We want to build a tracked robot that floats fresh concrete floors, in the hours between the laser screed and the final trowelling. Today that's a man walking behind a heavy machine all evening. Our buyers are flooring contractors who run the machines themselves and pay for every repair, so wearing parts have to come off on site with ordinary tools. It can be a premium product. Plan on 150 a year.

It turns a float pan 880 mm across at up to 150 rpm. Stiff concrete holds the pan back with up to 120 N m and drags it sideways with about 270 N, and the slab pushes up on it with up to 800 N. The robot must leave no marks of its own behind it. I'd like 1,000 m² an hour, a driving speed of 0.5 m/s, and 4 hours on one charge at a mean of 1.2 kW. It also has to do floor it can't drive on: out to 1.3 m from its own centreline on either side, and to within 50 mm of a wall. Between bays it travels with the pan off the floor.

One person runs it by radio from up to 200 m, with a stop on the remote and another on the machine. It gets splashed with slurry and hosed down every night, so make it IP55. It has to pass a 1 m doorway and ride in a van: no more than 2.5 m long and 1 m high. Aim for 270 kg ready to work, and let a crane pick it up. People will put a foot on whatever surrounds the pan, so allow for that.

The designer's answer:

**Wiping out its own tracks**

The robot drives over concrete that still takes a print, so the pan must follow the tracks. It therefore drives tower first, with the pan trailing. The belts are 210 mm wide at 630 mm centres, 840 mm over their edges. An 880 mm pan is flat over only 810 mm, because its rim turns up. Towed straight, it would leave a 15 mm strip of print on each side.

Two pans side by side would cover the prints, but they are 1,760 mm wide and the doorway is 1,000. One pan on a swinging boom covers the prints with any small sweep and also reaches sideways. The boom carries the pan's centre 1,117 mm from the slew axis. At ±90° the flat reaches 1,117 + 405 = 1,522 mm from the centreline. The pan's rear rim passes 677 mm from the axis; at that height the tracks' front corners are about 550 mm out.

**Standing on soft concrete**

Adding up the pieces gives about 308 kg. Each belt lies on the floor for 672 mm, so the mean pressure is 3,020 N / (2 × 210 × 672 mm²) = 10.7 kPa. With the head raised in line, it peaks at about 46 kPa under the front wheels.

The worst case is the head raised and swung fully sideways. About 83 kg of head at 1,090 mm and 34 kg of boom at 250 mm move the centre of gravity some 320 mm off the middle. The outer wheels reach 416 mm, so it stands, but one track carries all the weight. It should travel with the boom in line. A 500 N foot on the raised guard would tip it sideways: 500 N × 1.14 m = 570 N m, against 3,020 N × 0.096 m = 290 N m. In line, with the other 191 kg centred about 200 mm behind the slew axis, the centre of gravity is some 105 mm inside the front wheels, and the same foot tips it forward: 500 N × 1.26 m = 630 N m, against 3,020 N × 0.105 m = 320 N m. Before release the tracks must bear well over 90 mm further forward, where foot and weight would only just balance, and still clear the swinging pan. Because of the sideways case, the controller lets the head rise only with the boom in line and keeps it there until the head is down, though the pan then can't be lifted over a form at its side.

Each track has a 2.39 N m servo and a 50:1 hypoid reducer. At 3,000 rpm the sprocket makes 60 turns a minute, and one turn moves the belt 500 mm: 0.5 m/s. The rated 107 N m on an 80 mm radius pulls 1.3 kN a side. Together that is 2.7 kN, against 270 N of pan drag, rolling resistance and steering.

**Swinging the boom**

A linear actuator on a lever loses its leverage towards the ends of a 180° swing, so I use a slewing ring with external teeth. Head and boom tilt it with about 970 N m, or 4.5 kN across its 215 mm race. Two bulkheads under the deck carry that to the hull's walls.

The drag asks 270 N × 1.117 m = 302 N m, and the pan's own 120 N m can add to it: 422 N m. A servo, a 100:1 reducer and a 17-tooth pinion on the 90-tooth ring give 520 N m rated at 30°/s. Limit switches act at 91.5° and rubber buffers at 95°. The ring's seats in deck and boom are milled after welding, because welding pulls them out of flat.

The boom is two 4 mm steel webs on a cut base plate, with 6 mm doublers at the head's pivot.

**Letting the pan find the slab**

A rigidly held pan would dig in one edge whenever tracks and slab differ. The head hangs on a 20 mm shaft, and its own weight presses the pan down, with about 780 N. A 12 mm slot in the lift lever lets it follow the floor. A 4,000 N actuator on the 155 mm lever gives at least 610 N m to raise it, and the head needs about 505 when level and 525 fully up.

The spindle housing sits in a milled aluminium gimbal ring. It leans ±3° between rubber buffers and pitches ±4°. A second actuator levels the raised pan as long as the head is no more than 4° up, and leaves it nose-up above that. On the slab its rod moves to the middle of a 40 mm slot, which on a 282 mm lever leaves 8° free.

The pan motor gives 6.37 N m through a 20:1 planetary reducer: 127 N m before losses, at 150 rpm. The 42CrMo4 spindle runs in two taper roller bearings. If the slab is more than about 45 mm above the tracks, the head can stand on the pan's rear edge. I estimate 830 N m there, which bends the 40 mm stub by 132 MPa, or 240 in its fillet; its fatigue life must still be worked out.

**Energy and cables**

An engine fumes indoors, and a mains cable drags through the wet floor. A 51.2 V, 100 Ah battery holds 5.12 kWh: 4.3 h at 1.2 kW. It stands in a tower at the back, against the head's weight.

The tower's top overhangs the slew axis, so the six cables for the head and its lift drop straight down the axis and only twist. They are free for about 780 mm: 90° / 0.78 m = 115° a metre, against a rating of 180. The head's three cables unplug at the boom's nose, and the hull's leads unplug at an elbow on the tower.

Both stops work one two-channel safety relay. The drives brake at once; half a second later the contactors open and the spring brakes close.

**Making 150 a year**

Most pieces are laser-cut S235, folded or flat, and sawn tube, welded and powder coated. This needs no tooling, but it wants flat shapes and simple bends. Shafts, hubs and housings are turned or milled. Only the wheels, 3,600 a year, earn a die; they are cast in A380 with draft and cored from the back. The pan is spun from 2.5 mm steel.

Motors, reducers, ring, actuators, belts, bearings and all electrical units but the controller board are bought.

**Keeping out slurry**

Bonnet, lid and door close on 5 mm foam squeezed to 3.5. Shafts that leave the hull or the spindle housing run in double-lip seals. The hull's floor and walls are one folded sheet, with a drain plug.

**Assembly and repair**

The hull gets its slew drive and ring first, then gearmotors and track frames, then drivers and bonnet. Boom, head, tower and battery follow.

- **Belt:** six outer wheels and the outer sprocket disc come off, and the slackened belt, lifted over its skid, slides out sideways. The tension nuts are reached from the side.
- **Pan:** four locked screws hold it, on a radius that lies under the guard's slots. With them backed off, the pan turns a little and drops.
- **Battery:** it slides out through the rear door after its clamp, and at 42 kg takes two people.
- **Pitch lever and gimbal ring:** they are reamed together, so they must be replaced as a pair.

**Check against the brief**

- **Size: met.** 890 mm wide with the boom in line, 892 high to the aerial, 2,192 long with the head level and about 2,240 with it fully up, against 1,000, 1,000 and 2,500.
- **Mass: missed.** About 308 kg against 270, 14% over. The battery alone is 42 kg. There is no cheap way to shed 38 kg: would the buyer take 308 kg, or pay to have hull, boom and tower worked out in aluminium? That leaves less weight to balance the head, so it must first be checked that the tracks can bear far enough forward for it.
- **Crane: to be tested.** Four bolted handles are the sling points, meant for 200 kg each. The slings must clear the tower, so a spreader and each handle's load must be worked out first.
- **Reach: met.** 1,522 mm to each side, for 1,300.
- **Wall: met.** The guard's edge is 40 mm outside the pan's flat, for 50.
- **Own marks: to be tested.** The sweep covers both prints, but how well they close depends on the concrete. Prints made with the pan raised stay, so it must leave each bay pan down.
- **Driving speed: met,** at 0.5 m/s.
- **Pan, 150 rpm and 120 N m: to be tested.** The speed is met, but 127 N m before losses leaves only 6% for the reducer's own friction. Two planetary stages take about that; if the pan falls short, the motor must be stronger.
- **800 N on the pan: met.** The head rides up on anything over its own 780 N. **270 N of drag: to be tested.** The slew drive has 520 N m for 422, but to hold the hull the belts need a grip of 422 N m / (2,240 N × 0.37 m) = 0.5 on wet concrete.
- **Pan off the floor: to be tested.** The lift carries the head with about 15% of torque in hand at the top, but wet concrete also clings to the pan as it comes away. If it sticks, the lift needs a stronger actuator.
- **1,000 m² an hour: to be tested.** The boom moves the pan at 0.58 m/s, so about 60% of its travel must be over new floor.
- **4 hours: to be tested.** The margin is 7% with a new battery. One that has lost 7% falls short, so 4 hours for life need a larger one.
- **Radio range, stops and IP55: to be tested.** The specifications of pan motor and actuators must first call for IP55.
- **Foot on the guard: missed.** The guard is strong enough, but the robot can still tip. With 500 N on the rim, 281 mm outside its rib, a 20 mm cross tube with a 1.5 mm wall in S235 would alone see 140 N m / 601 mm³ = 233 MPa, which is its yield. That is too little beside a turning pan, so both cross tubes have a 2 mm wall and are of S355: 140 N m / 725 mm³ = 193 MPa, against 355. The same foot still tips the robot forward while the head is up. To cure that, the front road wheels must move forward, and the idler, its tensioner and the belt's length must be worked out anew around them. The model doesn't have this yet: its tracks still bear too far back. Nor does it cover the rear 183 mm of the turning pan, which need a guard too.
- **Repairs on site: met** for belt, pan and battery. Wheels and sprocket discs unbolt too; for pressed bearings, bushes and seals, the way and the tools must be worked out.
- **Cost: not costed.**

design.py (build123d, millimetres) builds the pieces and their assembly, and ends with product, the parts list, where each made piece names the folder of its shop programs. Its other words: bodies: what moves as one, the first standing still; joins: how the copies of a body hold; joints: a tree, each at 0 in the pose drawn; loops: pins that close a linkage; couples: gears, screws, belts and cables; rolls: how it runs on the floor; cables: drawn only; order: each copy with the way it comes from, and how far; show: about six seconds of the product at work; along: threaded on before the wire is fixed; slings: cloth or cord fast to two bodies; bends: pressed aside as the other moves; yearly: how many are made in a year; spec: the ratings, loads, sizes and flows of such a product; drives: what moves each axis; tools: tool points with their payload; tolerances: datums, sizes and fits that matter, by piece. Part 1 of 5:

FILE: design.py
"""Tracked concrete floor troweling robot: crawler, slewing boom, lifting head and an 880 mm float pan.

The slew axis is z, and the pan end is -y. Head pieces are drawn level, with the pan on the floor.
"""
from math import acos, atan2, cos, degrees, hypot, pi, radians, sin, sqrt, tan

from build123d import *


SIDES = (-1, 1)
COVER_T, COVER_PLAY = 1.2, 1                    # covers stand that far off their welded frames, on a shim at each screw that is chosen to suit after coating
PITCH = {3: 0.5, 4: 0.7, 5: 0.8, 6: 1, 8: 1.25, 12: 1.75, 16: 2}
CLEAR = {3: 3.4, 4: 4.5, 5: 5.5, 6: 6.6, 8: 9, 12: 13}
TAP_DRILL = {3: 2.5, 4: 3.3, 5: 4.2, 6: 5, 8: 6.8, 12: 10.2, 16: 14}
CLINCH, RIVET_NUT = {3: 4.2, 4: 5.4, 5: 6.4, 6: 8.7}, 7     # holes for self-clinching nuts and standoffs, and for rivet nuts M5
END_TAP = 22                                    # depth of the M8 thread in every shaft end
KEY, ROTOR_KEY = (8, 7, 4), (12, 8, 5)          # DIN 6885 A: width, height, depth in the shaft
KEY_W, KEY_H, KEY_SEAT = KEY
KEY_L, HUB_KEY_L = 40, 63                       # in steel hubs, and in aluminium
CAP_D, ROTOR_CAP_D, CAP_T = 38, 50, 6
WELD_GAP, ALLOY_TAP = 0.3, 17                   # play of a bar in the hole where it is welded; M8 thread in aluminium
SEAL_W, SEAL_T, COVER_GAP = 5, 5, 3.5           # foam seals of bonnet, lid and door, squeezed by 30 %
SEAL_TAIL, SEAL_PROUD = (2.3, 5), 1.5
EDGE_BREAK = 0.3                                # on the cut edges of the outer sheets that are too long to tumble, and are brushed at the bench

# Hull
HULL_HALF, HULL_T, HULL_FRONT, HULL_REAR, FLOOR_Z = 197, 2.5, -550, 589, 90
INNER_HALF = HULL_HALF - HULL_T
NOSE_Z, STEP_Y, DECK_Z, DECK_T, BONNET_T = 298, -180, 339, 5, COVER_T
STERN_Y, STERN_Z, STERN_LIP = 535, 136, 6       # the floor runs on under the sill, for its weld
SILL_SLOPE = degrees(atan2(STERN_Z - FLOOR_Z, HULL_REAR - STERN_Y))
TIE, TIE_WALL, TIE_HOLES = 20, 1.5, (-178, 0, 178)
LEDGE_W, LEDGE_T, LEDGE_FRONT, LEDGE_REAR = 20, 8, -545, -190
LEDGE_X = INNER_HALF - LEDGE_W / 2
BONNET_SCREWS = (-340, -210)
DRAIN_AT = (-80, -520)
HANDLE_SPAN, FRONT_HANDLE_Y, REAR_HANDLE_Y, REAR_HANDLE_Z, HANDLE_W, HANDLE_T, HANDLE_H = 100, -475, 510, 308, 15, 10, 32
DRIVE_TIES, DRIVE_TIE_Z, TRAY_T = (-480, -280), 120, 2
BULKHEAD_T, BULKHEAD_YS, FLOOR_RIB_AT = 2, (-100, 75), 23
FRONT_TIE_Z, BONNET_HEM = 106, 14
DRIVER_Y, DRIVER_XS = -380, (-110, 0, 110)

# Tracks
TRACK_X, TRACK_W, BELT_T, RIB_H, LUGS, LUG_H, LUG_W = 315, 210, 5, 3, 50, 16, 120
WHEEL_R, WHEEL_W, WHEEL_IN, WHEEL_WEB, WHEEL_WALL = 72, 36, 65, 2.5, 3.5
WHEEL_Z = WHEEL_R + BELT_T + RIB_H
WHEEL_YS = [-302 + 168 * i for i in range(5)]
IDLER_Y, IDLER_Z = -469, 200
SPROCKET_Y, SPROCKET_Z, SPROCKET_TEETH, SPROCKET_T = 507, 194, 10, 20
SPROCKET_R = 78                                 # the track's cords run 2 further out, at its pitch of 50
HUB_L, HUB_D, SPROCKET_BORE, HUB_PCD = 76, 92, 56, 74
HUB_SPIGOT = SPROCKET_BORE - 0.15
AXLE_D, JOURNAL_D, AXLE_HALF, IDLER_COLLAR = 25, 20, 82, 30
BEARING_AT = WHEEL_IN + WHEEL_WALL              # bearing 6204, 20 x 47 x 14
CHANNEL_HALF, CHANNEL_TOP, CHANNEL_LOW, CHANNEL_ENDS = 56, 130, 58, (-337, 405)
OUTRIGGER, OUTRIGGER_WALL, OUTRIGGER_YS, FOOT_T, FOOT_BOLTS, DRIVER_HOLE = 40, 2, (-218, 286), 8, (20, 66), 14
OUTRIGGER_Z, OUTRIGGER_L = CHANNEL_TOP + OUTRIGGER / 2, TRACK_X + CHANNEL_HALF - HULL_HALF - FOOT_T    # it lies on both webs of the channel
FOOT_PLATE, HANDLE_PLATE, BACKING_T = (40, 86), (124, 20), 8     # tapped flat bars inside the hull's walls, along and up
POST_YS, POST_X, SKID_TOP, SKID_T = (-18, 150, 318), 40, 255, 3
FORK_T, FORK_KEEL, FORK_TIE, BLOCK_W, BLOCK_T, BLOCK_TOP, TENSION_X = 4, (104, 165), (-390, 175), 30, 16, IDLER_Z + 15, 38
BLOCK_YS, TENSION_LS = {1: -337, -1: -268}, {1: 190, -1: 260}      # of the outer (1) and the inner (-1) stud: the inner nuts lie behind the outer stud's end
LUG_TAPER, HORN_H, HORN_FOOT, HORN_TOP = 6, 24, (33, 38), (27, 20)     # guide horns, across and along

# Gearmotors: hypoid reducer size 63, 80 mm and 130 mm servo flanges to IEC 60072
GEARBOX_HALF, GEARBOX_OFFSET, GEARBOX_INPUT, GEARBOX_PCD, GEARBOX_PILOT = 50, 63, 90, 98, 70
SMALL_MOTOR = dict(flange=80, pilot=70, pcd=90, screw=5, shaft=19, reach=35, length=180)
BIG_MOTOR = dict(flange=130, pilot=110, pcd=145, screw=8, shaft=22, reach=50, length=225)
PAN_PLUG = (26, -84, -130)                      # the mouth of the pan motor's power plug, which faces its flange
TRACK_RATIO, SLEW_RATIO, PAN_RATIO = 50, 100, 20
OUTPUT_L = 2 * GEARBOX_HALF - 6
OUTPUT_ENDS = [s * OUTPUT_L / 2 - GEARBOX_HALF - HULL_T for s in SIDES]
HOUSING_D, HOUSING_L, HOUSING_FLANGE, SHAFT_BEARINGS = 80, 70, 10, (-4.5, 43)    # bearings 6206, 30 x 62 x 16
SHAFT_SEAT, SPINDLE_SEAT, CUP_BORE = 30.015, 40.015, 67.98      # pressed on and in: m5 shafts and N7 bores
BEARING_BORE, SPINDLE_SLIDE = 62.02, 39.99                      # slid in and on: an H7 bore and an h6 shaft
HUB_AT = TRACK_X - HUB_L / 2 - HULL_HALF
SHAFT_KEYS = [(-45, KEY_L), (HUB_AT + HUB_L / 2, HUB_KEY_L)]

# Slew
MODULE, RING_TEETH, PINION_TEETH, BACKLASH = 3, 90, 17, 0.2
PINION_Y = MODULE * (RING_TEETH + PINION_TEETH) / 2
RING_H, RING_W, RING_BORE, RING_RACE, RING_PCDS = 36, 30, 170, 215, (190, 242)
SEAT_PLATE, SEAT_T, SEAT_BORE, SEAT_LOBE, SPIGOT_PLAY = 10, 8, 150, 58, 0.05     # the ring's seat on the deck
BOOM_SEAT_PLATE, BOOM_SEAT_T, BOOM_SEAT_D, BOOM_SEAT_BORE = 15, 12, 262, 206     # and its seat in the boom
RING_Z = DECK_Z + SEAT_T
PINION_FACE, PINION_KEY, PINION_NECK = (19, 44), -40, 35
PILOT_HOLE, PILOT_DEEP, PILOT_TOP, PINION_GUARD = 62, 2.5, DECK_T + SEAT_T, (66, 37, 2)
TABLE_R, TABLE_T, TABLE_FRONT, SKIRT_H = 285, 2, -245, 31
TABLE_Z = RING_Z + RING_H
TABLE_SCREW_X, TABLE_SCREW_Y = 170, 103
TABLE_STUD_X, ACCESS_Y, ACCESS_D = 122, 183, 46
SLEW_RANGE, LIMIT_ANGLE, BUFFER_ANGLE = 90, 91.5, 95            # the boom's angle at the end of its range, at the switch and at the buffer
DOG_R, DOG, DOG_BOLTS, BUFFER, BUFFER_UP, STOP_LUG = 165, (70, 12, 40), (-25, 25), (30, 20), 22, (10, 40, 37)

# Tower
TOWER_FRONT, BROW_Y, BROW_Z, TOWER_TOP, SLOPE_Y, SLOPE_Z, BAR = 292, -47, 708, 828, 509, 742, 25
PANEL_X, PANEL_LOW, HANDLE_NOTCH = HULL_HALF + COVER_T, 288, (431, 327)
PANEL_SCREWS = [(-35, 768), (170, 816), (386, 816), (167, 718), (303, 635), (303, 397), (578, 724), (578, 352)]
SKIRT_SCREWS = [(422, 316), (170, 316)]
KEEPER = (578, 490)
LID_TOP, LID_TIES, AERIAL_Y, AERIAL_XS, LID_PLUG_Y, LID_PLUG_D = 842, (-30, 480), 20, (-116, 0, 116), 450, 22
BROW_TIE_Z, WALL_TIES, SHELF_TIES = 803, (559, 684), (45, 440)
SHELF_Z = BROW_Z + 2 + TIE
SLOPE_L = hypot(HULL_REAR - SLOPE_Y, TOWER_TOP - SLOPE_Z)
CONSOLE = Plane((0, (SLOPE_Y + HULL_REAR) / 2, (TOWER_TOP + SLOPE_Z) / 2), x_dir=(1, 0, 0), z_dir=(0, TOWER_TOP - SLOPE_Z, HULL_REAR - SLOPE_Y))
CONSOLE_TIES, STOP_X, ISOLATOR_X, ISOLATOR_BOLTS = (-42, 42), 110, -105, 48
TOWER_BOLTS = [(x, y) for x in (-183, 183) for y in (325, 577)]
BATTERY, BATTERY_Y, CLAMP_XS, BATTERY_LIP, BATTERY_STOP_X = (340, 228, 305), 450, (-80, 80), (12, 6), 150
CABLE_SLOT = (0, 325)
LAMP_X, LAMP_Z, LAMP_BOLTS, CONDUIT_X, CONDUIT_Y, CONDUIT_THREAD, CONDUIT_BOW, ELBOW_Z = 163, 456, 110, -126, 272, 32, 495, 635
PIPE_AT, PIPE_D, PIPE_BORE, PIPE_H, GLAND_THREAD, PIPE_TAP = (-178, 254), 30, 22, 55, 25, 14     # the conduit's standpipe, tapped M25 x 1.5 to EN 60423
CHARGE_AT = (540, 663)
DOOR_EDGE, DOOR_FACE, DOOR_HALF, DOOR_LOW, DOOR_TOP = HULL_REAR + COVER_GAP, 625, 183, STERN_Z, SLOPE_Z
HINGE_AT, HINGE_ZS, HINGE_D, HINGE_L, HINGE_FIN, LOCK_X = (PANEL_X + 5, HULL_REAR + 1.5), (257, 615), 7, 25, 12, -160
DOOR_RANGE, DOG_X, DOG_T, STAY_D, STAY_YS, STAY_Z = 105, 80, 6, 2.5, (592, 616), 165
TUBE_D, TUBE_PCD = 40, 54
# The cables in the tube on the slew axis: angle on a circle of 22, and diameter
TUBE_CABLES = {name: (11 * cos(radians(a)), 11 * sin(radians(a)), d)
               for name, a, d in (("lift", 0, 7), ("pitch", 60, 7), ("encoder", 120, 7), ("phase 1", 180, 8), ("phase 2", 240, 8), ("phase 3", 300, 8))}
# Units on the shelf under the lid: centre x, y, length, width, height, turn
SHELF_UNITS = {"Pan driver": (-110, 185, 210, 125, 42, 90), "Converter": (110, 268, 125, 74, 40, 0), "Safety relay": (0, 456, 120, 45, 30, 0),
               "Fuse": (130, 392, 100, 30, 22, 0), "Contactor": (-115, 456, 90, 50, 40, 0), "Second contactor": (-115, 395, 90, 50, 40, 0), "Bus bar": (5, 392, 136, 40, 20, 0),
               "Radio": (-18, 250, 90, 45, 22, 90), "Navigation unit": (-18, 130, 80, 40, 18, 90), "Control fuse": (26, 262, 80, 24, 20, 90)}
DRIVER = (170, 96, 36)
BOARD_AT, BOARD_SIZE, BOARD_T, STANDOFF = (106, 140), (130, 170), 1.6, 8
BOARD_HOLES = [(x, y) for x in (-60, 0, 60) for y in (-80, -14, 80) if x or y != -14]
BOARD_PLUGS = {"supply": (-28, 76), "safety": (20, 76), "contactors": (45, 76), "radio": (-58, 62), "hull bus": (-58, 42), "pan bus": (-58, 22), "navigation": (-58, 2),
               "buzzer": (58, 60), "right lamp": (58, 43), "left lamp": (58, 26), "dome": (58, 8), "lift": (-29, -77), "pitch": (29, -77)}

# Boom
BOOM_Z = TABLE_Z + TABLE_T
BOOM_HALF, BOOM_FLAT, BOOM_TOP, BOOM_SHOULDER, BOOM_NOSE, BOOM_TAIL, NOSE_LOW, NOSE_T = 150, 85, 628, 570, -715, 155, 515, 2
SEAM = (0, 13, 82)
WEB_T, BOOM_RIB, BOOM_RIB_Y, DOUBLER_T = 4, (4, 50), 138, 6
WEB_IN = BOOM_HALF - COVER_T - COVER_PLAY - WEB_T
PIVOT_Y, PIVOT_Z, PIVOT_D, LUG_R = -470, 387, 20, 28
BOOM_SCREWS, TAIL_SCREWS = [(-693, 533), (-387, 401), (-476, 449)], [(89, 531), (131, 401)]
RATING_AT, RATING_PLATE, RATING_RIVETS, PLATE_RIVET_D = (-32, 479), (90, 60), (80, 50), 2.5
CROSS, CROSS_WALL, CROSS_AT = 40, 2, [(-75, 536), (-358, BOOM_Z + WEB_T + 20)]
BASE_FRONT = CROSS_AT[1][0] - CROSS / 2
LIFT_BASE, LIFT_EYE, LIFT_SLOT, LUG_T, PIN_D, CLEVIS_W = (-125, 542), (-485, 542), 12, 8, 12, 28
SOCKETS = {"small": [(-95, 572), (72, 585)], "large": [(12, 590)]}
CAP_CHAINS = {"small": [(-1, 55), (1, 24)], "large": [(1, 23)]}     # each socket's dust cap: the side of the screw that holds its chain, and its drop, kept clear of the raised head
# MIL-DTL-5015 shells 18 and 28: flange, bolts, coupling thread, rear barrel, coupling nut
SOCKET_SIZES = {"small": (34.9, 27, 28.6, 25.4, 34), "large": (50.8, 39.7, 44.45, 41.3, 50)}
# The six cables from the tube lie in a loose turn on a tray, and are first held by the clip at its end
LOOM_D, LOOM_R, LOOM_TRAY, LOOM_CLIP, TABLE_NUT_H = 25, 95, (135, 128), (2, 15, 24), 18     # the tray's half sizes; the clip's band, and how far its screw stands from the loom
LOOM_TRAY_Z, LOOM_CLIP_Y = BOOM_Z + WEB_T + TABLE_NUT_H, -15

# Head
RAISED = 4.5
HOOD_HALF, HOOD_FLAT, HOOD_FRONT, HOOD_LOW, HOOD_CREASE, HOOD_SHOULDER, HOOD_TOP = 125, 64, -1290, 130.5, 512, 590, 649
ROOF_FRONT, ROOF_REAR, HOOD_NECK, HOOD_HEEL, CHEEK_END = -1239, -1005, -900, -856, -656
HOOD_IN, CHEEK_T = HOOD_HALF - COVER_T, 4
CHEEK_OUT, CHEEK_LOW = HOOD_IN - COVER_PLAY, 100
CHEEK_IN = CHEEK_OUT - CHEEK_T
BEAM_W, BEAM_H, BEAM_ENDS = 30, 50, (-960, -442)
BEAM_X, BEAM_TOP, BEAM_LOW = CHEEK_IN - BEAM_W / 2, PIVOT_Z + BEAM_H / 2, PIVOT_Z - BEAM_H / 2
SLEEVE_D, SLEEVE_BORE, SLEEVE_HALF, SLEEVE_SEAT, BUSH_D = 32, 22, WEB_IN - DOUBLER_T - 2, 24, 23
HOOD_SCREWS = [(-674, 390), (-1011, 391), (-1011, 149), (-890, 149)]
HEAD_TIES, HEAD_CROSS_Y, GRIP_Y, BRIDGE_Y, BRIDGE_Z = [(-1236, 180), (-860, 205)], -600, -812, -880, 470
PAN_Y, PAN_R, PAN_T, PAN_FLAT, PAN_BEND, PAN_LIP, PAN_BREAK = -1117, 440, 2.5, 405, 30, 40, 0.25
GUARD_R, GUARD_Z, GUARD_T, GUARD_RIM, GUARD_REAR, RIB_T, RIB_DEPTH, SHIM_T = 445, 130, 2, 20, 257, 4, 36, 1.5
RIM_R, RIB_IN, GUARD_TUBE_Z = GUARD_R - GUARD_RIM / 2, CHEEK_OUT + SHIM_T, GUARD_Z - GUARD_T - TIE / 2
GUARD_SLOTS, SLOT_ARCS, SLOT_CORNER = [(240, 288), (338, 388)], [(-90, 82), (6, 54), (174, 54)], 1
GUARD_BOLTS, GUARD_BOLT_Z, SPOKE_Y, GUARD_END_Y, GUARD_ARM_X = (-1220, -1125, -925), 112, -146, GUARD_REAR - TIE / 2, RIB_IN + RIB_T + TIE / 2
FAN_Z, FAN_SIZE, FAN_T, FAN_BOLTS, SENSOR_X, SENSOR = 576, 120, 25, 105, -38, (70, 28, 14)
GIMBAL_Z, GIMBAL_HALF, GIMBAL_H, GIMBAL_BORE, GIMBAL_CORNER, PAD_X, PAD_H, PAD_TAP = 146, 82, 36, 116, 28, 70, 20, 7
GIMBAL_SIDE, TRUNNION_SEAT = 93, 16             # the ring's half width, and how deep each pitch trunnion's shoulder sits in it
TRUNNION_D, TRUNNION_L, ROLL_L, TRUNNION_BUSH, END_PLAY, BOSS_D, BOSS_IN = 16, 35, 40, 18, 0.4, 40, 94.5   # ISO 7379 16 x 35 and 16 x 40
TILT_X, TILT_BASE, TILT_EYE = -25, (-655, 428), (-1026, 428)
TILT_SLOT, TILT_STOP, LIFT_FORK, TILT_FORK = 40, 6, 36, 62      # the slot gives 8 degrees; the stop in degrees, nose down; depths of the rods' forks
TILT_BOLTS, TILT_DOWELS, DOWEL, TAIL_W, TAIL_EDGE, TAIL_TAP = (137, 163), (112, 188), (16, 40), 36, 18, 25
QUILL_LOW, QUILL_TOP, QUILL_D, QUILL_PCD, SPINDLE_BEARINGS = 68, 196, 110, 130, (82, 156)   # bearings 32008 X, 40 x 68 x 19
SPINDLE_D, TAPER_D, TAPER_W, STUB_D, STUB_FILLET, SEAT_FILLET = 40, 68, 19, 39.98, 2.5, 1
SEAL_LAND, SEAL_BORE, SPINDLE_THREAD, THREAD_RELIEF, NUT_H = 52, 72, (176.5, 189), (37.5, 3), 11    # M40 x 1.5
PLANETARY_H, SPINDLE_KEYS = 140, (35, 220)
ROTOR_BASE, ROTOR_LOW, ROTOR_TOP, ROTOR_R, ARM_AF, ARM_SPIGOT, ARM_END, BLADE_BOLTS = 7, 11, 63, 60, 32, 30, 360, (180, 340)
BLADE_T, BLADE_BAR, BLADE_LEAD, CLIP, CLIP_R, CLIP_SCREW = 2, (20, 10), 50, (25, 5, 50), 350, 16
CLIP_Y, CLIP_SEAT, CLIP_POINT = -BLADE_LEAD - CLIP[1] - 0.2, 4.5, 1.5      # the hole in the blade, and the flat on the cone that seats in it
ARM_Z = PAN_T + BLADE_T + BLADE_BAR[1] + ARM_AF / 2


# Sketches and features that many pieces share

def outline(plane, *corners):
    """A closed outline on a plane. A third number rounds that corner."""
    points = [c[:2] for c in corners]
    if sum(a[0] * b[1] - a[1] * b[0] for a, b in zip(points, points[1:] + points[:1])) < 0:
        points.reverse()
    with BuildSketch(plane) as sketch:
        Polygon(*points, align=None)
        for corner in corners:
            if len(corner) > 2:
                fillet(sketch.vertices().sort_by_distance(corner[:2])[0], corner[2])
    return sketch.sketch


def window(plane, u0, v0, u1, v1, r):
    return outline(plane, (u0, v0, r), (u1, v0, r), (u1, v1, r), (u0, v1, r))


def cut_through(sketch):
    extrude(sketch, amount=500, both=True, mode=Mode.SUBTRACT)


def holes(plane, d, *spots, depth=1000):
    with Locations(plane), Locations(*spots):
        Hole(d / 2, depth)


def blind_hole(place, *steps, point=140):
    """Steps of (diameter, depth) down from a face; the last ends in the drill's point."""
    points, top = [(0, 0)], 0
    for d, depth in steps:
        points += [(d / 2, -top), (d / 2, -depth)]
        top = depth
    points.append((0, -top - steps[-1][0] / 2 * tan(radians(90 - point / 2))))
    plane = Plane(place)
    revolve(outline(Plane(plane.origin, x_dir=plane.x_dir, z_dir=-plane.y_dir), *points), Axis(plane.origin, plane.z_dir), mode=Mode.SUBTRACT)


def tapped_hole(place, m, depth, point=140):
    blind_hole(place, (m, depth), (TAP_DRILL[m], depth + 3 * PITCH[m]), point=point)


def turned(*corners, mode=Mode.ADD):
    """A half section (radius, height), revolved about z."""
    revolve(outline(Plane.XZ, *corners), Axis.Z, mode=mode)


def block(x0, y0, z0, x1, y1, z1, mode=Mode.ADD):
    with Locations(((x0 + x1) / 2, (y0 + y1) / 2, (z0 + z1) / 2)):
        Box(abs(x1 - x0), abs(y1 - y0), abs(z1 - z0), mode=mode)


def rod(start, way, d, length, mode=Mode.ADD):
    with Locations(facing(start, way)):
        Cylinder(d / 2, length, align=(Align.CENTER, Align.CENTER, Align.MIN), mode=mode)


def key_seat(shaft_d, z, length=KEY_L, key=KEY):
    width, height, depth = key
    with BuildSketch(Plane.YZ.offset(shaft_d / 2 - depth)) as seat, Locations((0, z)):
        SlotOverall(length, width, rotation=90)
    extrude(seat.sketch, amount=height, mode=Mode.SUBTRACT)


def keyway_top(bore, key=KEY):
    width, height, depth = key
    return bore / 2 + height - depth + 0.3


def box_tube(w, h, wall, length):
    """Hollow section along x, about the origin."""
    extrude(window(Plane.YZ, -w / 2, -h / 2, w / 2, h / 2, 1.5 * wall), amount=length / 2, both=True)
    cut_through(window(Plane.YZ, wall - w / 2, wall - h / 2, w / 2 - wall, h / 2 - wall, 0.5 * wall))


def angle_bar(leg, wall, length):
    extrude(outline(Plane.YZ, (0, 0), (leg, 0), (leg, wall), (wall, wall), (wall, leg), (0, leg)), amount=length / 2, both=True)


def folded(t, inward, *panels, edge=0):
    """Sheet of thickness t behind its flat panels, bent at an inner radius of t where two share an edge.

    inward is the side of the first panel on which the metal lies; edge is the chamfer on the panels' cut edges.
    """
    panels = [[Vector(p) for p in panel] for panel in panels]
    winding = [sum((a.cross(b) for a, b in zip(p, p[1:] + p[:1])), Vector()).normalized() for p in panels]
    inside = {0: winding[0] * (1 if winding[0].dot(Vector(inward)) > 0 else -1)}
    trimmed, bends = [list(p) for p in panels], []

    def into(k, a, b):
        way = (b - a) * (1 if panels[k][panels[k].index(b) - 1] == a else -1)
        return winding[k].cross(way).normalized()

    for k in range(1, len(panels)):
        j, (a, b) = next((j, shared) for j in range(k) if len(shared := [p for p in panels[k] if p in panels[j]]) == 2)
        back, on = into(j, a, b), into(k, a, b)
        angle, hinge = (-back).get_angle(on), on.cross(back).normalized()
        inside[k] = inside[j].rotate(Axis((0, 0, 0), hinge), angle)
        radius = 2 * t if on.dot(inside[j]) > 0 else -t
        setback = abs(radius) * tan(radians(angle / 2))
        for n, way in ((j, back), (k, on)):
            for p in (a, b):
                trimmed[n][panels[n].index(p)] = p + way * setback
        a, b = a + back * setback, b + back * setback
        section = Face(Wire.make_polygon([a, b, b + inside[j] * t, a + inside[j] * t]))
        bends.append(Solid.revolve(section, angle, Axis(a + inside[j] * radius, hinge)))
    flats = [Solid.extrude(Face(Wire.make_polygon(p)), inside[k] * t) for k, p in enumerate(trimmed)]
    cut = lambda flat: [e for e in flat.edges() if e.length > 2 * t and all(bend.distance_to(e @ 0.5) > t for bend in bends)]
    add([flat.chamfer(edge, None, cut(flat)) if edge and cut(flat) else flat for flat in flats] + bends)


def strip(t, inward, x0, x1, *line, edge=0):
    """Sheet from x0 to x1 that is folded along a line of (y, z) corners."""
    folded(t, inward, *[[(x0, *a), (x1, *a), (x1, *b), (x0, *b)] for a, b in zip(line, line[1:])], edge=edge)


def break_edges(flat, edge):
    """Chamfers a flat sheet's outline and windows on both faces. An edge of 0 leaves the blank as the laser cuts it."""
    if edge:
        chamfer([e for face in flat.faces().sort_by(SortBy.AREA)[-2:] for e in face.edges() if not e.is_closed], edge)


def seal_frame(plane, v0, v1, lean=0):
    """P-profile round a cover whose edge lies in the plane: the bulb under the edge, the tail stuck inside the flange."""
    box = lambda rise, half, inset: outline(plane.offset(rise), (-half, v0 + inset), (half, v0 + inset), (half, v1 - inset), (-half, v1 - inset))
    flange, (thick, long) = PANEL_X - COVER_T * hypot(1, lean), SEAL_TAIL
    for inset, mode in ((0, Mode.ADD), (thick, Mode.SUBTRACT)):
        loft([box(rise, flange - inset - lean * rise, COVER_T + inset) for rise in (0, long)], ruled=True, mode=mode)
    extrude(box(0, INNER_HALF + SEAL_W, -SEAL_PROUD), amount=-SEAL_T)
    extrude(box(0, INNER_HALF, SEAL_W - SEAL_PROUD), amount=-SEAL_T, mode=Mode.SUBTRACT)


def hoop(r, t, height, opening):
    """A rolled strip under z = 0, open by that half angle about +x."""
    revolve(outline(Plane.XZ.rotated((0, 0, opening)), (r - t, 0), (r, 0), (r, -height), (r - t, -height)), Axis.Z, 360 - 2 * opening)


def gear_outline(teeth):
    """Involute teeth of 20 degrees with rounded roots; a tooth lies on +x."""
    pitch_r = MODULE * teeth / 2
    base, root, tip = pitch_r * cos(radians(20)), pitch_r - 1.25 * MODULE, pitch_r + MODULE
    roll = lambda r: tan(acos(min(base / r, 1))) - acos(min(base / r, 1))
    half = lambda r: degrees((pi * MODULE / 2 - BACKLASH) / (2 * pitch_r) + roll(pitch_r) - roll(r))
    foot = max(base, root + 0.38 * MODULE)
    radii = [foot + (tip - foot) * k / 4 for k in range(5)]
    gap = [(root + (foot - root) * rise, half(foot) + (180 / teeth - half(foot)) * share) for rise, share in ((1, 0), (0.55, 0.05), (0.22, 0.19), (0.04, 0.5))]
    with BuildSketch() as sketch:
        with BuildLine():
            for a in (360 * k / teeth for k in range(teeth)):
                b = a + 360 / teeth
                Spline(*[polar(r, a - half(r)) for r in radii])
                ThreePointArc(polar(tip, a - half(tip)), polar(tip, a), polar(tip, a + half(tip)))
                Spline(*[polar(r, a + half(r)) for r in reversed(radii)])
                Spline(*[polar(r, a + turn) for r, turn in gap], polar(root, (a + b) / 2), *[polar(r, b - turn) for r, turn in reversed(gap)])
        make_face()
    return sketch.sketch


def polar(r, angle):
    return r * cos(radians(angle)), r * sin(radians(angle))


def bolt_circle(pcd, count, start=None):
    return [polar(pcd / 2, (180 / count if start is None else start) + 360 * k / count) for k in range(count)]


def grid(u, v, across, high):
    return [(u + i * across / 2, v + j * high / 2) for i in SIDES for j in SIDES]


def facing(point, way, x_dir=None):
    """A place at a point whose z runs along a way."""
    return Plane(point, x_dir=x_dir, z_dir=way).location


def spot(place, *point):
    return (place * Pos(*point)).position


def way_of(place, way):
    return spot(place, *way) - place.position


UP, DOWN, FORE, AFT = (0, 0, 1), (0, 0, -1), (0, -1, 0), (0, 1, 0)
FRONT_VIEW = Plane.XZ


# Hull

REAR_HANDLE_SCREWS = [(REAR_HANDLE_Y + s * HANDLE_SPAN / 2, REAR_HANDLE_Z) for s in SIDES]
FOOT_SCREWS = [p for y in OUTRIGGER_YS for p in grid(y, OUTRIGGER_Z, *FOOT_BOLTS)]
FOOT_TAPS, HANDLE_TAPS = grid(0, 0, *FOOT_BOLTS), [(s * HANDLE_SPAN / 2, 0) for s in SIDES]


def make_hull_tub(edge=EDGE_BREAK):
    front, top = HULL_FRONT + COVER_GAP, NOSE_Z - COVER_GAP
    side = [(front, FLOOR_Z), (STERN_Y + STERN_LIP, FLOOR_Z), (HULL_REAR, STERN_Z), (HULL_REAR, DECK_Z - DECK_T), (STEP_Y, DECK_Z - DECK_T), (STEP_Y, top), (front, top)]
    floor = [(-HULL_HALF, *side[0]), (HULL_HALF, *side[0]), (HULL_HALF, *side[1]), (-HULL_HALF, *side[1])]
    with BuildPart() as tub:
        folded(HULL_T, UP, floor, *[[(s * HULL_HALF, *p) for p in side] for s in SIDES], edge=edge)
        holes(Plane.YZ, GEARBOX_PILOT + 0.4, (SPROCKET_Y, SPROCKET_Z))
        holes(Plane.YZ, CLEAR[8], *[(SPROCKET_Y + u, SPROCKET_Z + v) for u, v in bolt_circle(GEARBOX_PCD, 4)])
        holes(Plane.YZ, CLEAR[8], *FOOT_SCREWS, *REAR_HANDLE_SCREWS)
        holes(Plane.YZ, CLINCH[5], *SKIRT_SCREWS)
        holes(Plane.XY, CLEAR[8], DRAIN_AT)
    return tub.part


def dog_end(s, angle, z=0):
    """The end of the stop dog with the boom swung that far to that side; its z points back along the dog."""
    return Rot(0, 0, s * angle) * facing((s * DOG[0] / 2, -DOG_R, z), (-s, 0, 0), UP)


DECK_LIMITS = [tuple(dog_end(s, LIMIT_ANGLE).position)[:2] for s in SIDES]
REDUCER_BOLTS = [(u, PINION_Y + v) for u, v in (polar(GEARBOX_PCD / 2, a) for a in (0, 45, 135, 180))]     # all clear of the ring gear
CLAMP_BOLTS = [(x, TOWER_BOLTS[1][1] + 1) for x in CLAMP_XS]


def make_deck():
    with BuildPart() as deck:
        extrude(window(Plane.XY, -HULL_HALF, STEP_Y, HULL_HALF, HULL_REAR, 1), amount=DECK_T)
        cut_through(window(Plane.XY, -160, 316, 160, 562, 20))
        holes(Plane.XY, CLEAR[8], *bolt_circle(RING_PCDS[0], 8), *REDUCER_BOLTS)
        holes(Plane.XY, PILOT_HOLE + 2, (0, PINION_Y))
        holes(Plane.XY, PIPE_BORE + 1, PIPE_AT)
        holes(Plane.XY, 12, *DECK_LIMITS)
        holes(Plane.XY, CLINCH[6], *TOWER_BOLTS, *CLAMP_BOLTS)
    return deck.part


def make_standpipe():
    """It leads the hull's cables past the turntable's rim in steel, 10 clear of it; the conduit begins above the turntable."""
    with BuildPart() as pipe:
        turned((PIPE_BORE / 2, 0), (PIPE_D / 2, 0), (PIPE_D / 2, PIPE_H), (PIPE_BORE / 2, PIPE_H))
        blind_hole(Pos(0, 0, PIPE_H), (GLAND_THREAD, PIPE_TAP), (GLAND_THREAD - 1.5, PIPE_TAP + 4.5), point=118)
    return pipe.part


def make_bulkhead():
    """Carries the slewing ring's tilting load to the walls; the slew motor and the cables pass its windows."""
    floor, top = FLOOR_Z + HULL_T, DECK_Z - DECK_T
    half = [(INNER_HALF - 6, floor), (INNER_HALF, floor + 6), (INNER_HALF, top)]
    with BuildPart() as plate:
        extrude(outline(FRONT_VIEW, *half, *[(-x, z) for x, z in reversed(half)]), amount=BULKHEAD_T)
        cut_through(window(FRONT_VIEW, 20, 190, 106, 327, 3))
        cut_through(window(FRONT_VIEW, -100, 195, -20, 305, 15))
        for s in SIDES:
            cut_through(window(FRONT_VIEW, s * 122, 195, s * 180, 305, 10))
            cut_through(window(FRONT_VIEW, s * 25, 108, s * 165, 155, 20))
    return plate.part


def make_floor_rib():
    """A pair joins the walls where the outriggers are bolted on."""
    floor = FLOOR_Z + HULL_T
    half = [(INNER_HALF - 6, floor), (INNER_HALF, floor + 6), (INNER_HALF, floor + 108), (INNER_HALF - 15, floor + 108, 5), (110, floor + 45, 30)]
    with BuildPart() as rib:
        extrude(outline(FRONT_VIEW, *half, *[(-c[0], *c[1:]) for c in reversed(half)]), amount=BULKHEAD_T)
    return rib.part


def make_sill():
    """It stands on the floor between the walls, and is welded tight all round; its corners follow the tub's bends."""
    foot, length = HULL_T / sin(radians(SILL_SLOPE)), hypot(HULL_REAR - STERN_Y, STERN_Z - FLOOR_Z)
    with BuildPart() as sill:
        extrude(outline(Plane.XY, (-INNER_HALF, foot, 3.5), (INNER_HALF, foot, 3.5), (INNER_HALF, length), (-INNER_HALF, length)), amount=HULL_T)
    return sill.part


LEDGE_HOLES = {**{FRONT_HANDLE_Y + s * HANDLE_SPAN / 2: 8 for s in SIDES}, **{y: 6 for y in BONNET_SCREWS}}     # y: thread


def make_ledge():
    with BuildPart() as ledge:
        block(-LEDGE_W / 2, LEDGE_FRONT, -LEDGE_T, LEDGE_W / 2, LEDGE_REAR, 0)
        for y, m in LEDGE_HOLES.items():
            holes(Plane.XY, m, (0, y))
    return ledge.part


def make_backing_plate(size, spots):
    with BuildPart() as plate:
        block(0, -size[0] / 2, -size[1] / 2, BACKING_T, size[0] / 2, size[1] / 2)
        holes(Plane.YZ, 8, *spots)
    return plate.part


def make_tie():
    with BuildPart() as tie:
        box_tube(TIE, TIE, TIE_WALL, 2 * INNER_HALF)
        holes(Plane.XY.offset(TIE / 2), RIVET_NUT, *[(x, 0) for x in TIE_HOLES], depth=TIE / 2)
    return tie.part


BONNET_LINE = [(HULL_FRONT, FLOOR_Z), (HULL_FRONT, NOSE_Z), (STEP_Y - COVER_GAP, NOSE_Z), (STEP_Y - COVER_GAP, DECK_Z)]
FRONT_SCREWS = [(x, FRONT_TIE_Z) for x in TIE_HOLES[::2]]


def make_bonnet(edge=EDGE_BREAK):
    """Its hem, under the floor, keeps the lower edge straight on the seal."""
    top, front, step, low = NOSE_Z + BONNET_T, HULL_FRONT - BONNET_T, STEP_Y - COVER_GAP - BONNET_T, FLOOR_Z - 2 * BONNET_T
    with BuildPart() as bonnet:
        strip(BONNET_T, UP, -PANEL_X, PANEL_X, (front + BONNET_HEM, low), (front, low), (front, top), (step, top), (step, DECK_Z), edge=edge)
        for y, m in LEDGE_HOLES.items():
            holes(Plane.XY.offset(top), CLEAR[m], *[(s * LEDGE_X, y) for s in SIDES], depth=5)
        holes(FRONT_VIEW.offset(-front), CLEAR[5], *FRONT_SCREWS, depth=5)
    return bonnet.part


def make_bonnet_seal():
    (front, low), (_, top), (step, _), (_, high) = BONNET_LINE
    with BuildPart() as seal:
        extrude(outline(Plane.YZ, (front, low), (front, top, BONNET_T), (step, top, 2 * BONNET_T), (step, high), (step + SEAL_T, high), (step + SEAL_T, top - SEAL_T),
                        (front + SEAL_T, top - SEAL_T), (front + SEAL_T, low)), amount=INNER_HALF + SEAL_W, both=True)
        block(-INNER_HALF, front - 1, low + SEAL_W, INNER_HALF, step + SEAL_T + 1, high - SEAL_W, Mode.SUBTRACT)
    return seal.part


def make_handle():
    """The four are also the points for slings and lashings, of 200 kg each."""
    span, grip = HANDLE_SPAN / 2, HANDLE_H - HANDLE_T
    half = [(22, grip, 6), (span - 19, 0), (span + 12, 0), (span + 12, HANDLE_T, 3), (span - 9, HANDLE_T, 2), (30, HANDLE_H, 10)]
    with BuildPart() as handle:
        extrude(outline(Plane.YZ, *half, *[(-c[0], *c[1:]) for c in reversed(half)]), amount=HANDLE_W / 2, both=True)
        holes(Plane.XY, CLEAR[8], (0, -span), (0, span))
    return handle.part


def unit_screws(x, y, length, width, height, turn):
    return [(x + u, y + v) for u, v in bolt_circle(length - 12, 2, turn)]


DRIVER_SCREWS = [p for x in DRIVER_XS for p in unit_screws(x, DRIVER_Y, *DRIVER, 90)]
SHELF_SCREWS = [p for unit in SHELF_UNITS.values() for p in unit_screws(*unit)]


def make_driver_tray():
    with BuildPart() as tray:
        extrude(window(Plane.XY, -188, DRIVE_TIES[0] - 15, 188, DRIVE_TIES[1] + 15, 8), amount=TRAY_T)
        holes(Plane.XY, CLEAR[5], *[(x, y) for x in TIE_HOLES[::2] for y in DRIVE_TIES])
        holes(Plane.XY, CLINCH[4], *DRIVER_SCREWS)
    return tray.part


# Track frames and running gear, about the track's centre plane

def make_track_channel(edge=EDGE_BREAK):
    y0, y1 = CHANNEL_ENDS
    section = [(-CHANNEL_HALF, CHANNEL_LOW), (-CHANNEL_HALF, CHANNEL_TOP), (CHANNEL_HALF, CHANNEL_TOP), (CHANNEL_HALF, CHANNEL_LOW)]
    with BuildPart() as channel:
        folded(HULL_T, (1, 0, 0), *[[(a[0], y0, a[1]), (a[0], y1, a[1]), (b[0], y1, b[1]), (b[0], y0, b[1])] for a, b in zip(section, section[1:])], edge=edge)
        holes(Plane.YZ, AXLE_D + WELD_GAP, *[(y, WHEEL_Z) for y in WHEEL_YS])
        holes(Plane.YZ, DRIVER_HOLE, *[(y, z) for y, z in FOOT_SCREWS if z < CHANNEL_TOP])     # the lower foot screws and their driver pass
        for y in WHEEL_YS[1:4]:     # slurry falls through
            cut_through(window(Plane.XY, -40, y - 35, 40, min(y + 90, OUTRIGGER_YS[1] - OUTRIGGER), 20))
    return channel.part


def axle(middle):
    """Journals for two bearings 6204, and an M8 thread in each end."""
    half = [(AXLE_D / 2, BEARING_AT - 0.5), (AXLE_D / 2 - 0.5, BEARING_AT), (JOURNAL_D / 2, BEARING_AT), (JOURNAL_D / 2, AXLE_HALF - 1), (JOURNAL_D / 2 - 1, AXLE_HALF), (0, AXLE_HALF)]
    turned(*middle, *half, *[(r, -z) for r, z in reversed(middle + half)])
    for s in SIDES:
        tapped_hole(facing((0, 0, s * AXLE_HALF), (0, 0, s)), 8, END_TAP)


def make_wheel_axle():
    with BuildPart() as shaft:
        axle([])
    return shaft.part


def make_idler_axle():
    """A stud on each side holds it square, and sets the track's tension and its line."""
    collar = CHANNEL_HALF - 0.4
    with BuildPart() as shaft:
        axle([(IDLER_COLLAR / 2, collar - 1), (IDLER_COLLAR / 2 - 1, collar), (AXLE_D / 2, collar)])
        holes(Plane.YZ, 12, *[(0, s * TENSION_X) for s in SIDES])
    return shaft.part


def make_outrigger():
    with BuildPart() as tube:
        box_tube(OUTRIGGER, OUTRIGGER, OUTRIGGER_WALL, OUTRIGGER_L)
    return tube.part


def make_outrigger_foot():
    """Its ends taper, so that the inner road wheels come off past it."""
    half = [(16.5, -42, 4), (25, -24, 10), (25, 24, 10), (16.5, 42, 4)]
    with BuildPart() as foot:
        extrude(outline(Plane.YZ, *half, *[(-c[0], *c[1:]) for c in reversed(half)]), amount=FOOT_T)
        holes(Plane.YZ, CLEAR[8], *FOOT_TAPS)
        holes(Plane.YZ, 20, (0, 0))
    return foot.part


POST_L = SKID_TOP - SKID_T - CHANNEL_TOP
POST_DRAIN = 12 - POST_L / 2


def make_skid_post():
    with BuildPart() as post:
        box_tube(TIE, TIE, TIE_WALL, POST_L)
        holes(Plane.XY.offset(TIE / 2), 8, (POST_DRAIN, 0), depth=TIE / 2)
    return post.part


def make_skid(edge=EDGE_BREAK):
    y0, y1 = POST_YS[0] - 110, POST_YS[-1] + 45
    with BuildPart() as skid:
        strip(SKID_T, DOWN, -TIE / 2, TIE / 2, (y0 - 35, SKID_TOP - 12), (y0, SKID_TOP), (y1, SKID_TOP), (y1 + 35, SKID_TOP - 12), edge=edge)
    return skid.part


def make_idler_fork():
    """It is open above its keel, so that a spanner reaches all four tension nuts from the side of the track."""
    tip, rear, (low, high) = IDLER_Y - 28, OUTRIGGER_YS[0] - OUTRIGGER / 2 - 6, FORK_KEEL
    with BuildPart() as fork:
        extrude(outline(Plane.YZ, (rear, low, 3), (-362, low, 15), (-450, IDLER_Z - 28, 15), (tip, IDLER_Z - 28, 6), (tip, IDLER_Z + 28, 6), (-405, IDLER_Z + 28, 15), (-355, high, 10), (rear, high, 3)),
                amount=FORK_T)
        with BuildSketch(Plane.YZ) as slot, Locations((tip, IDLER_Z)):
            SlotCenterToCenter(110, AXLE_D + 0.4)
        cut_through(slot.sketch)
    return fork.part


def make_fork_tie():
    with BuildPart() as tube:
        box_tube(TIE, TIE, TIE_WALL, 2 * CHANNEL_HALF)
    return tube.part


def make_sprocket_stay():
    """Takes the track's pull from the bearing housing."""
    rear, end = SPROCKET_Y - 10, CHANNEL_ENDS[1]
    with BuildPart() as stay:
        extrude(outline(Plane.YZ, (end - 60, 104, 3), (end, 104, 10), (rear, SPROCKET_Z - 52, 3), (rear, SPROCKET_Z + 52, 3), (rear - 25, SPROCKET_Z + 52, 15), (end - 60, CHANNEL_TOP, 10)), amount=FORK_T)
        holes(Plane.YZ, HOUSING_D + 0.4, (SPROCKET_Y, SPROCKET_Z))
    return stay.part


def make_tension_block():
    """It stands on the channel, against the keel of a fork."""
    with BuildPart() as bar:
        block(CHANNEL_HALF - BLOCK_W, -BLOCK_T / 2, CHANNEL_TOP, CHANNEL_HALF, BLOCK_T / 2, BLOCK_TOP)
        holes(FRONT_VIEW, CLEAR[12], (TENSION_X, IDLER_Z))
    return bar.part


WHEEL_SEAT, CIRCLIP, CIRCLIP_AT = 46.98, (49.5, 1.85), WHEEL_WALL + 14     # N7 seat; groove to DIN 472
WHEEL_BORE = [(24.5, WHEEL_W), (WHEEL_SEAT / 2, CIRCLIP_AT + 4), (WHEEL_SEAT / 2, WHEEL_WALL), (20.7, WHEEL_WALL), (20.3, 0)]
WHEEL_RIM, WHEEL_HUB, SPOKE_DEPTH, SPOKE_BOSS = 2.2, 27, 20, (48, 11, 1)     # the bosses: radius, diameter, height
TREAD_LAND, TREAD_DRAFT = 10, 0.9       # the land at the parting line is turned true with the seat
WINDOW_DRAFT = 3                        # the windows widen toward the back, where the core leaves


def make_wheel():
    """Die-cast, cored from the back; it takes a bearing 6204 against its shoulder."""
    outside, inside, face = (WHEEL_W - TREAD_LAND) * tan(radians(TREAD_DRAFT)), WHEEL_W * tan(radians(1.7)), WHEEL_W - WHEEL_WEB
    rim, (at, boss, proud) = WHEEL_R - outside - WHEEL_RIM, SPOKE_BOSS
    with BuildPart() as wheel:
        turned((WHEEL_HUB, 0), (WHEEL_HUB + inside, face, 1.5), (rim - inside, face, 1.5), (rim, 0), (WHEEL_R - outside, 0), (WHEEL_R, WHEEL_W - TREAD_LAND), (WHEEL_R, WHEEL_W), *WHEEL_BORE)
        for angle in range(0, 360, 60):
            spoke = Plane.YZ.rotated((0, 0, angle)).offset(WHEEL_HUB - 1)
            extrude(outline(spoke, (-0.8, face - SPOKE_DEPTH), (0.8, face - SPOKE_DEPTH), (1.55, face), (-1.55, face)), amount=rim - WHEEL_HUB + 1.5)
            fillet(wheel.edges(Select.NEW), 1)
            opening = outline(Plane.XY.rotated((0, 0, angle + 30)).offset(face - 1), (36, -11, 4), (57, -23, 5), (63, 0, 40), (57, 23, 5), (36, 11, 4))
            extrude(opening, amount=WHEEL_WEB + 2, taper=WINDOW_DRAFT, mode=Mode.SUBTRACT)
        with Locations((0, 0, WHEEL_W)), PolarLocations(at, 6):
            Cone(boss / 2, boss / 2 - proud, proud, align=(Align.CENTER, Align.CENTER, Align.MIN))
        rod((0, 0, CIRCLIP_AT), UP, *CIRCLIP, Mode.SUBTRACT)
    return wheel.part


def sprocket_outline():
    with BuildSketch() as sketch:
        Circle(SPROCKET_R)
        with PolarLocations(0, SPROCKET_TEETH):
            add(outline(Plane.XY, (SPROCKET_R - LUG_H - 2, -7, 5), (SPROCKET_R + 2, -16), (SPROCKET_R + 2, 16), (SPROCKET_R - LUG_H - 2, 7, 5)), mode=Mode.SUBTRACT)
    return sketch.sketch


def make_sprocket():
    """Two of them drive each lug of the track, on 640 mm2 together; the track's horns run between them."""
    with BuildPart() as disc:
        extrude(sprocket_outline(), amount=SPROCKET_T)
        holes(Plane.XY, SPROCKET_BORE, (0, 0))
        holes(Plane.XY, CLEAR[8], *bolt_circle(HUB_PCD, 4))
    return disc.part


HUB_BOLTS = {s: bolt_circle(HUB_PCD, 4, 45 + (s < 0) * 360 / SPROCKET_TEETH) for s in SIDES}     # one tooth apart, so that the holes pass each other


def make_sprocket_hub():
    half, seat = HUB_L / 2, HUB_L / 2 - SPROCKET_T
    end = [(HUB_D / 2, seat - 1), (HUB_D / 2 - 1, seat), (HUB_SPIGOT / 2, seat), (HUB_SPIGOT / 2, half - 1), (HUB_SPIGOT / 2 - 1, half), (13.2, half), (12.5, half - 0.7)]
    with BuildPart() as hub:
        turned(*end, *[(r, -z) for r, z in reversed(end)])
        block(0, -KEY_W / 2, -half, keyway_top(25), KEY_W / 2, half, Mode.SUBTRACT)
        for s in SIDES:
            for spot in HUB_BOLTS[s]:
                tapped_hole(facing((*spot, s * seat), (0, 0, s)), 8, ALLOY_TAP)
    return hub.part


def make_sprocket_shaft():
    """z = 0 at the hull's outer face. Its two bearings locate it; the keyed tail floats in the reducer, with its shoulder 1 clear of the output."""
    inner, outer, tail, end = *SHAFT_BEARINGS, OUTPUT_ENDS[0] + 2, HUB_AT + HUB_L - 2
    r = SHAFT_SEAT / 2
    with BuildPart() as shaft:
        turned((0, tail), (11.5, tail), (12.49, tail + 1), (12.49, inner), (14.5, inner), (r, inner + 0.5), (r, inner + 16), (18, inner + 16), (18, outer), (r, outer),
               (r, HUB_AT - 1), (14.5, HUB_AT), (12.49, HUB_AT), (12.49, end - 1), (11.5, end), (0, end))
        for z, length in SHAFT_KEYS:
            key_seat(25, z, length)
        tapped_hole(facing((0, 0, end), UP), 8, END_TAP)
    return shaft.part


def make_bearing_housing():
    """Two bearings 6206 slide in on their shaft, behind a seal 30 x 52 x 7; the reducer centres on its spigot, and shuts them in.

    Spigot and bearing end 0.6 short of the floor of the reducer's recess, so that the flanges seat on the hull's wall at any thickness of its sheet.
    """
    low, shoulder, pilot = SHAFT_BEARINGS[0], SHAFT_BEARINGS[1] + 16, GEARBOX_PILOT / 2 - 0.03
    with BuildPart() as housing:
        turned((31.7, low), (pilot - 0.5, low), (pilot, low + 0.5), (pilot, 0), (59, 0), (60, 1), (60, HOUSING_FLANGE - 1), (59, HOUSING_FLANGE), (HOUSING_D / 2, HOUSING_FLANGE),
               (HOUSING_D / 2, HOUSING_L - 1), (HOUSING_D / 2 - 1, HOUSING_L), (26, HOUSING_L), (26, shoulder), (BEARING_BORE / 2, shoulder), (BEARING_BORE / 2, low + 0.7))
        holes(Plane.XY, CLEAR[8], *bolt_circle(GEARBOX_PCD, 4))
    return housing.part


SPACER_D, SPACER_BORE, SPACER_L = BEARING_BORE - 0.2, 55, SHAFT_BEARINGS[1] - SHAFT_BEARINGS[0] - 16


def make_bearing_spacer():
    """Between the outer rings, so that no fitting force passes through the balls."""
    with BuildPart() as spacer:
        turned((SPACER_BORE / 2, 0), (SPACER_D / 2 - 0.5, 0), (SPACER_D / 2, 0.5), (SPACER_D / 2, SPACER_L), (SPACER_BORE / 2, SPACER_L))
    return spacer.part


def make_end_cap(d=CAP_D):
    with BuildPart() as cap:        # countersunk for ISO 10642 M8
        turned((4.5, 0), (d / 2, 0), (d / 2, CAP_T - 1.5), (d / 2 - 1.5, CAP_T), (8.96, CAP_T), (4.5, CAP_T - 4.46))
    return cap.part

def belt_line(grow=0):
    """The track's inner face in (y, z), grown outward; it starts on top of the sprocket and runs forward."""
    wheels = [(SPROCKET_Y, SPROCKET_Z, SPROCKET_R), (IDLER_Y, IDLER_Z, WHEEL_R), (WHEEL_YS[0], WHEEL_Z, WHEEL_R), (WHEEL_YS[-1], WHEEL_Z, WHEEL_R)]
    pairs = list(zip(wheels, wheels[1:] + wheels[:1]))
    normals = [degrees(atan2(b[1] - a[1], b[0] - a[0]) - acos((a[2] - b[2]) / hypot(b[0] - a[0], b[1] - a[1]))) for a, b in pairs]
    on = lambda wheel, angle: Vector(wheel[:2]) + Vector(polar(wheel[2] + grow, angle))
    with BuildLine() as line:
        for (a, b), leave, arrive in zip(pairs, normals, normals[1:] + normals[:1]):
            Line(on(a, leave), on(b, leave))
            ThreePointArc(on(b, leave), on(b, leave + (arrive - leave) % 360 / 2), on(b, arrive))
    return line.edges()


def belt_stations(count):
    """Evenly spaced places along the belt, each with +y toward the wheels."""
    edges = belt_line()
    places, step = [], sum(e.length for e in edges) / count
    for k in range(count):
        run, n = k * step, 0
        while run > edges[n].length:
            run, n = run - edges[n].length, n + 1
        way = edges[n] % (run / edges[n].length)
        places.append(Location(edges[n] @ (run / edges[n].length), degrees(atan2(way.Y, way.X))))
    return places


def track_lug():
    """A drive lug whose tapered ends lead it in between the wheels, and its horn, which the sprocket's discs guide; it stands along +y."""
    level = lambda y, across, along: outline(FRONT_VIEW.offset(-y), *[(u * along / 2, v * across / 2) for u, v in ((-1, -1), (1, -1), (1, 1), (-1, 1))])
    with BuildPart(mode=Mode.PRIVATE) as lug:
        loft([level(-2, LUG_W, 21), level(LUG_H, LUG_W - 2 * LUG_TAPER, 9)], ruled=True)
        loft([level(-2, *HORN_FOOT), level(HORN_H, *HORN_TOP)], ruled=True)
    return lug.part


def make_track():
    lug = track_lug()
    with BuildPart() as track:
        with BuildSketch(Plane.YZ):
            make_face(belt_line(BELT_T + RIB_H))
            make_face(belt_line(), mode=Mode.SUBTRACT)
            with Locations(*belt_stations(2 * LUGS)):
                Polygon((-3, -BELT_T - RIB_H - 1), (3, -BELT_T - RIB_H - 1), (1.5, -BELT_T), (-1.5, -BELT_T), align=None, mode=Mode.SUBTRACT)
        extrude(amount=TRACK_W / 2, both=True)
        add([Plane.YZ.location * at * lug for at in belt_stations(LUGS)])
    return track.part


# Slew

def ring_seat_outline():
    with BuildSketch() as sketch:
        Circle(RING_RACE / 2)
        with Locations((0, PINION_Y / 2)):
            SlotCenterToCenter(PINION_Y, 2 * SEAT_LOBE, rotation=90)
        Circle(SEAT_BORE / 2, mode=Mode.SUBTRACT)
    return sketch.sketch


def make_ring_seat():
    """Its face, the ring's spigot and the pinion's bore are milled in one set-up, after the hull is welded."""
    with BuildPart() as seat:
        extrude(ring_seat_outline(), amount=SEAT_T)
        turned((SEAT_BORE / 2, SEAT_T), ((RING_BORE - SPIGOT_PLAY) / 2, SEAT_T), ((RING_BORE - SPIGOT_PLAY) / 2, SEAT_PLATE), (SEAT_BORE / 2, SEAT_PLATE))
        holes(Plane.XY, PILOT_HOLE, (0, PINION_Y))
        holes(Plane.XY, CLEAR[8], *bolt_circle(RING_PCDS[0], 8), *REDUCER_BOLTS)
    return seat.part


def make_boom_seat():
    """Its face and its spigot, which enters the ring gear, are milled after the boom is welded; z = 0 on the gear."""
    bore, spigot, low = BOOM_SEAT_BORE / 2, (RING_RACE - SPIGOT_PLAY) / 2, BOOM_SEAT_T - BOOM_SEAT_PLATE
    with BuildPart() as seat:
        turned((bore, low), (spigot, low), (spigot, 0), (BOOM_SEAT_D / 2, 0), (BOOM_SEAT_D / 2, BOOM_SEAT_T), (bore, BOOM_SEAT_T))
        holes(Plane.XY, CLEAR[8], *bolt_circle(RING_PCDS[1], 8))
    return seat.part


def make_pinion():
    """z = 0 at the reducer's face."""
    low, top, seat, neck = *PINION_FACE, -3, PINION_NECK / 2
    with BuildPart() as pinion:
        turned((0, -95), (11.5, -95), (12.49, -94), (12.49, seat), (neck - 1, seat), (neck, seat + 1.5), (neck, low), (0, low))
        extrude(Plane.XY.offset(low) * gear_outline(PINION_TEETH), amount=top - low, dir=UP)
        key_seat(25, PINION_KEY)
        tapped_hole(facing((0, 0, -95), DOWN), 8, END_TAP)
    return pinion.part


def make_pilot_ring():
    """Centres the slew reducer in the ring's seat, takes the pinion's side load, and holds a seal 35 x 52 x 7."""
    flange, spigot = GEARBOX_PILOT / 2 - 0.03, (PILOT_HOLE - SPIGOT_PLAY) / 2
    with BuildPart() as ring:
        turned((26, -PILOT_DEEP), (flange - 0.5, -PILOT_DEEP), (flange, 0.5 - PILOT_DEEP), (flange, 0), (spigot, 0), (spigot, PILOT_TOP - 0.7), (spigot - 0.7, PILOT_TOP), (26.5, PILOT_TOP), (26, PILOT_TOP - 0.5))
    return ring.part


def make_pinion_guard():
    """Its ends stand 4 from the ring's teeth."""
    half, high, t = PINION_GUARD
    end = sqrt((MODULE * (RING_TEETH + 2) / 2 + 4) ** 2 - (half - t) ** 2)
    plan = [(-half, end), (-half, PINION_Y + half), (half, PINION_Y + half), (half, end)]
    with BuildPart() as guard:
        folded(t, (1, 0, 0), *[[(*a, 0), (*a, high), (*b, high), (*b, 0)] for a, b in zip(plan, plan[1:])])
    return guard.part


DOG_SCREWS = [(x, -DOG_R) for x in DOG_BOLTS]
TABLE_STUDS, TABLE_SCREWS = (grid(0, 0, 2 * x, 2 * TABLE_SCREW_Y) for x in (TABLE_STUD_X, TABLE_SCREW_X))
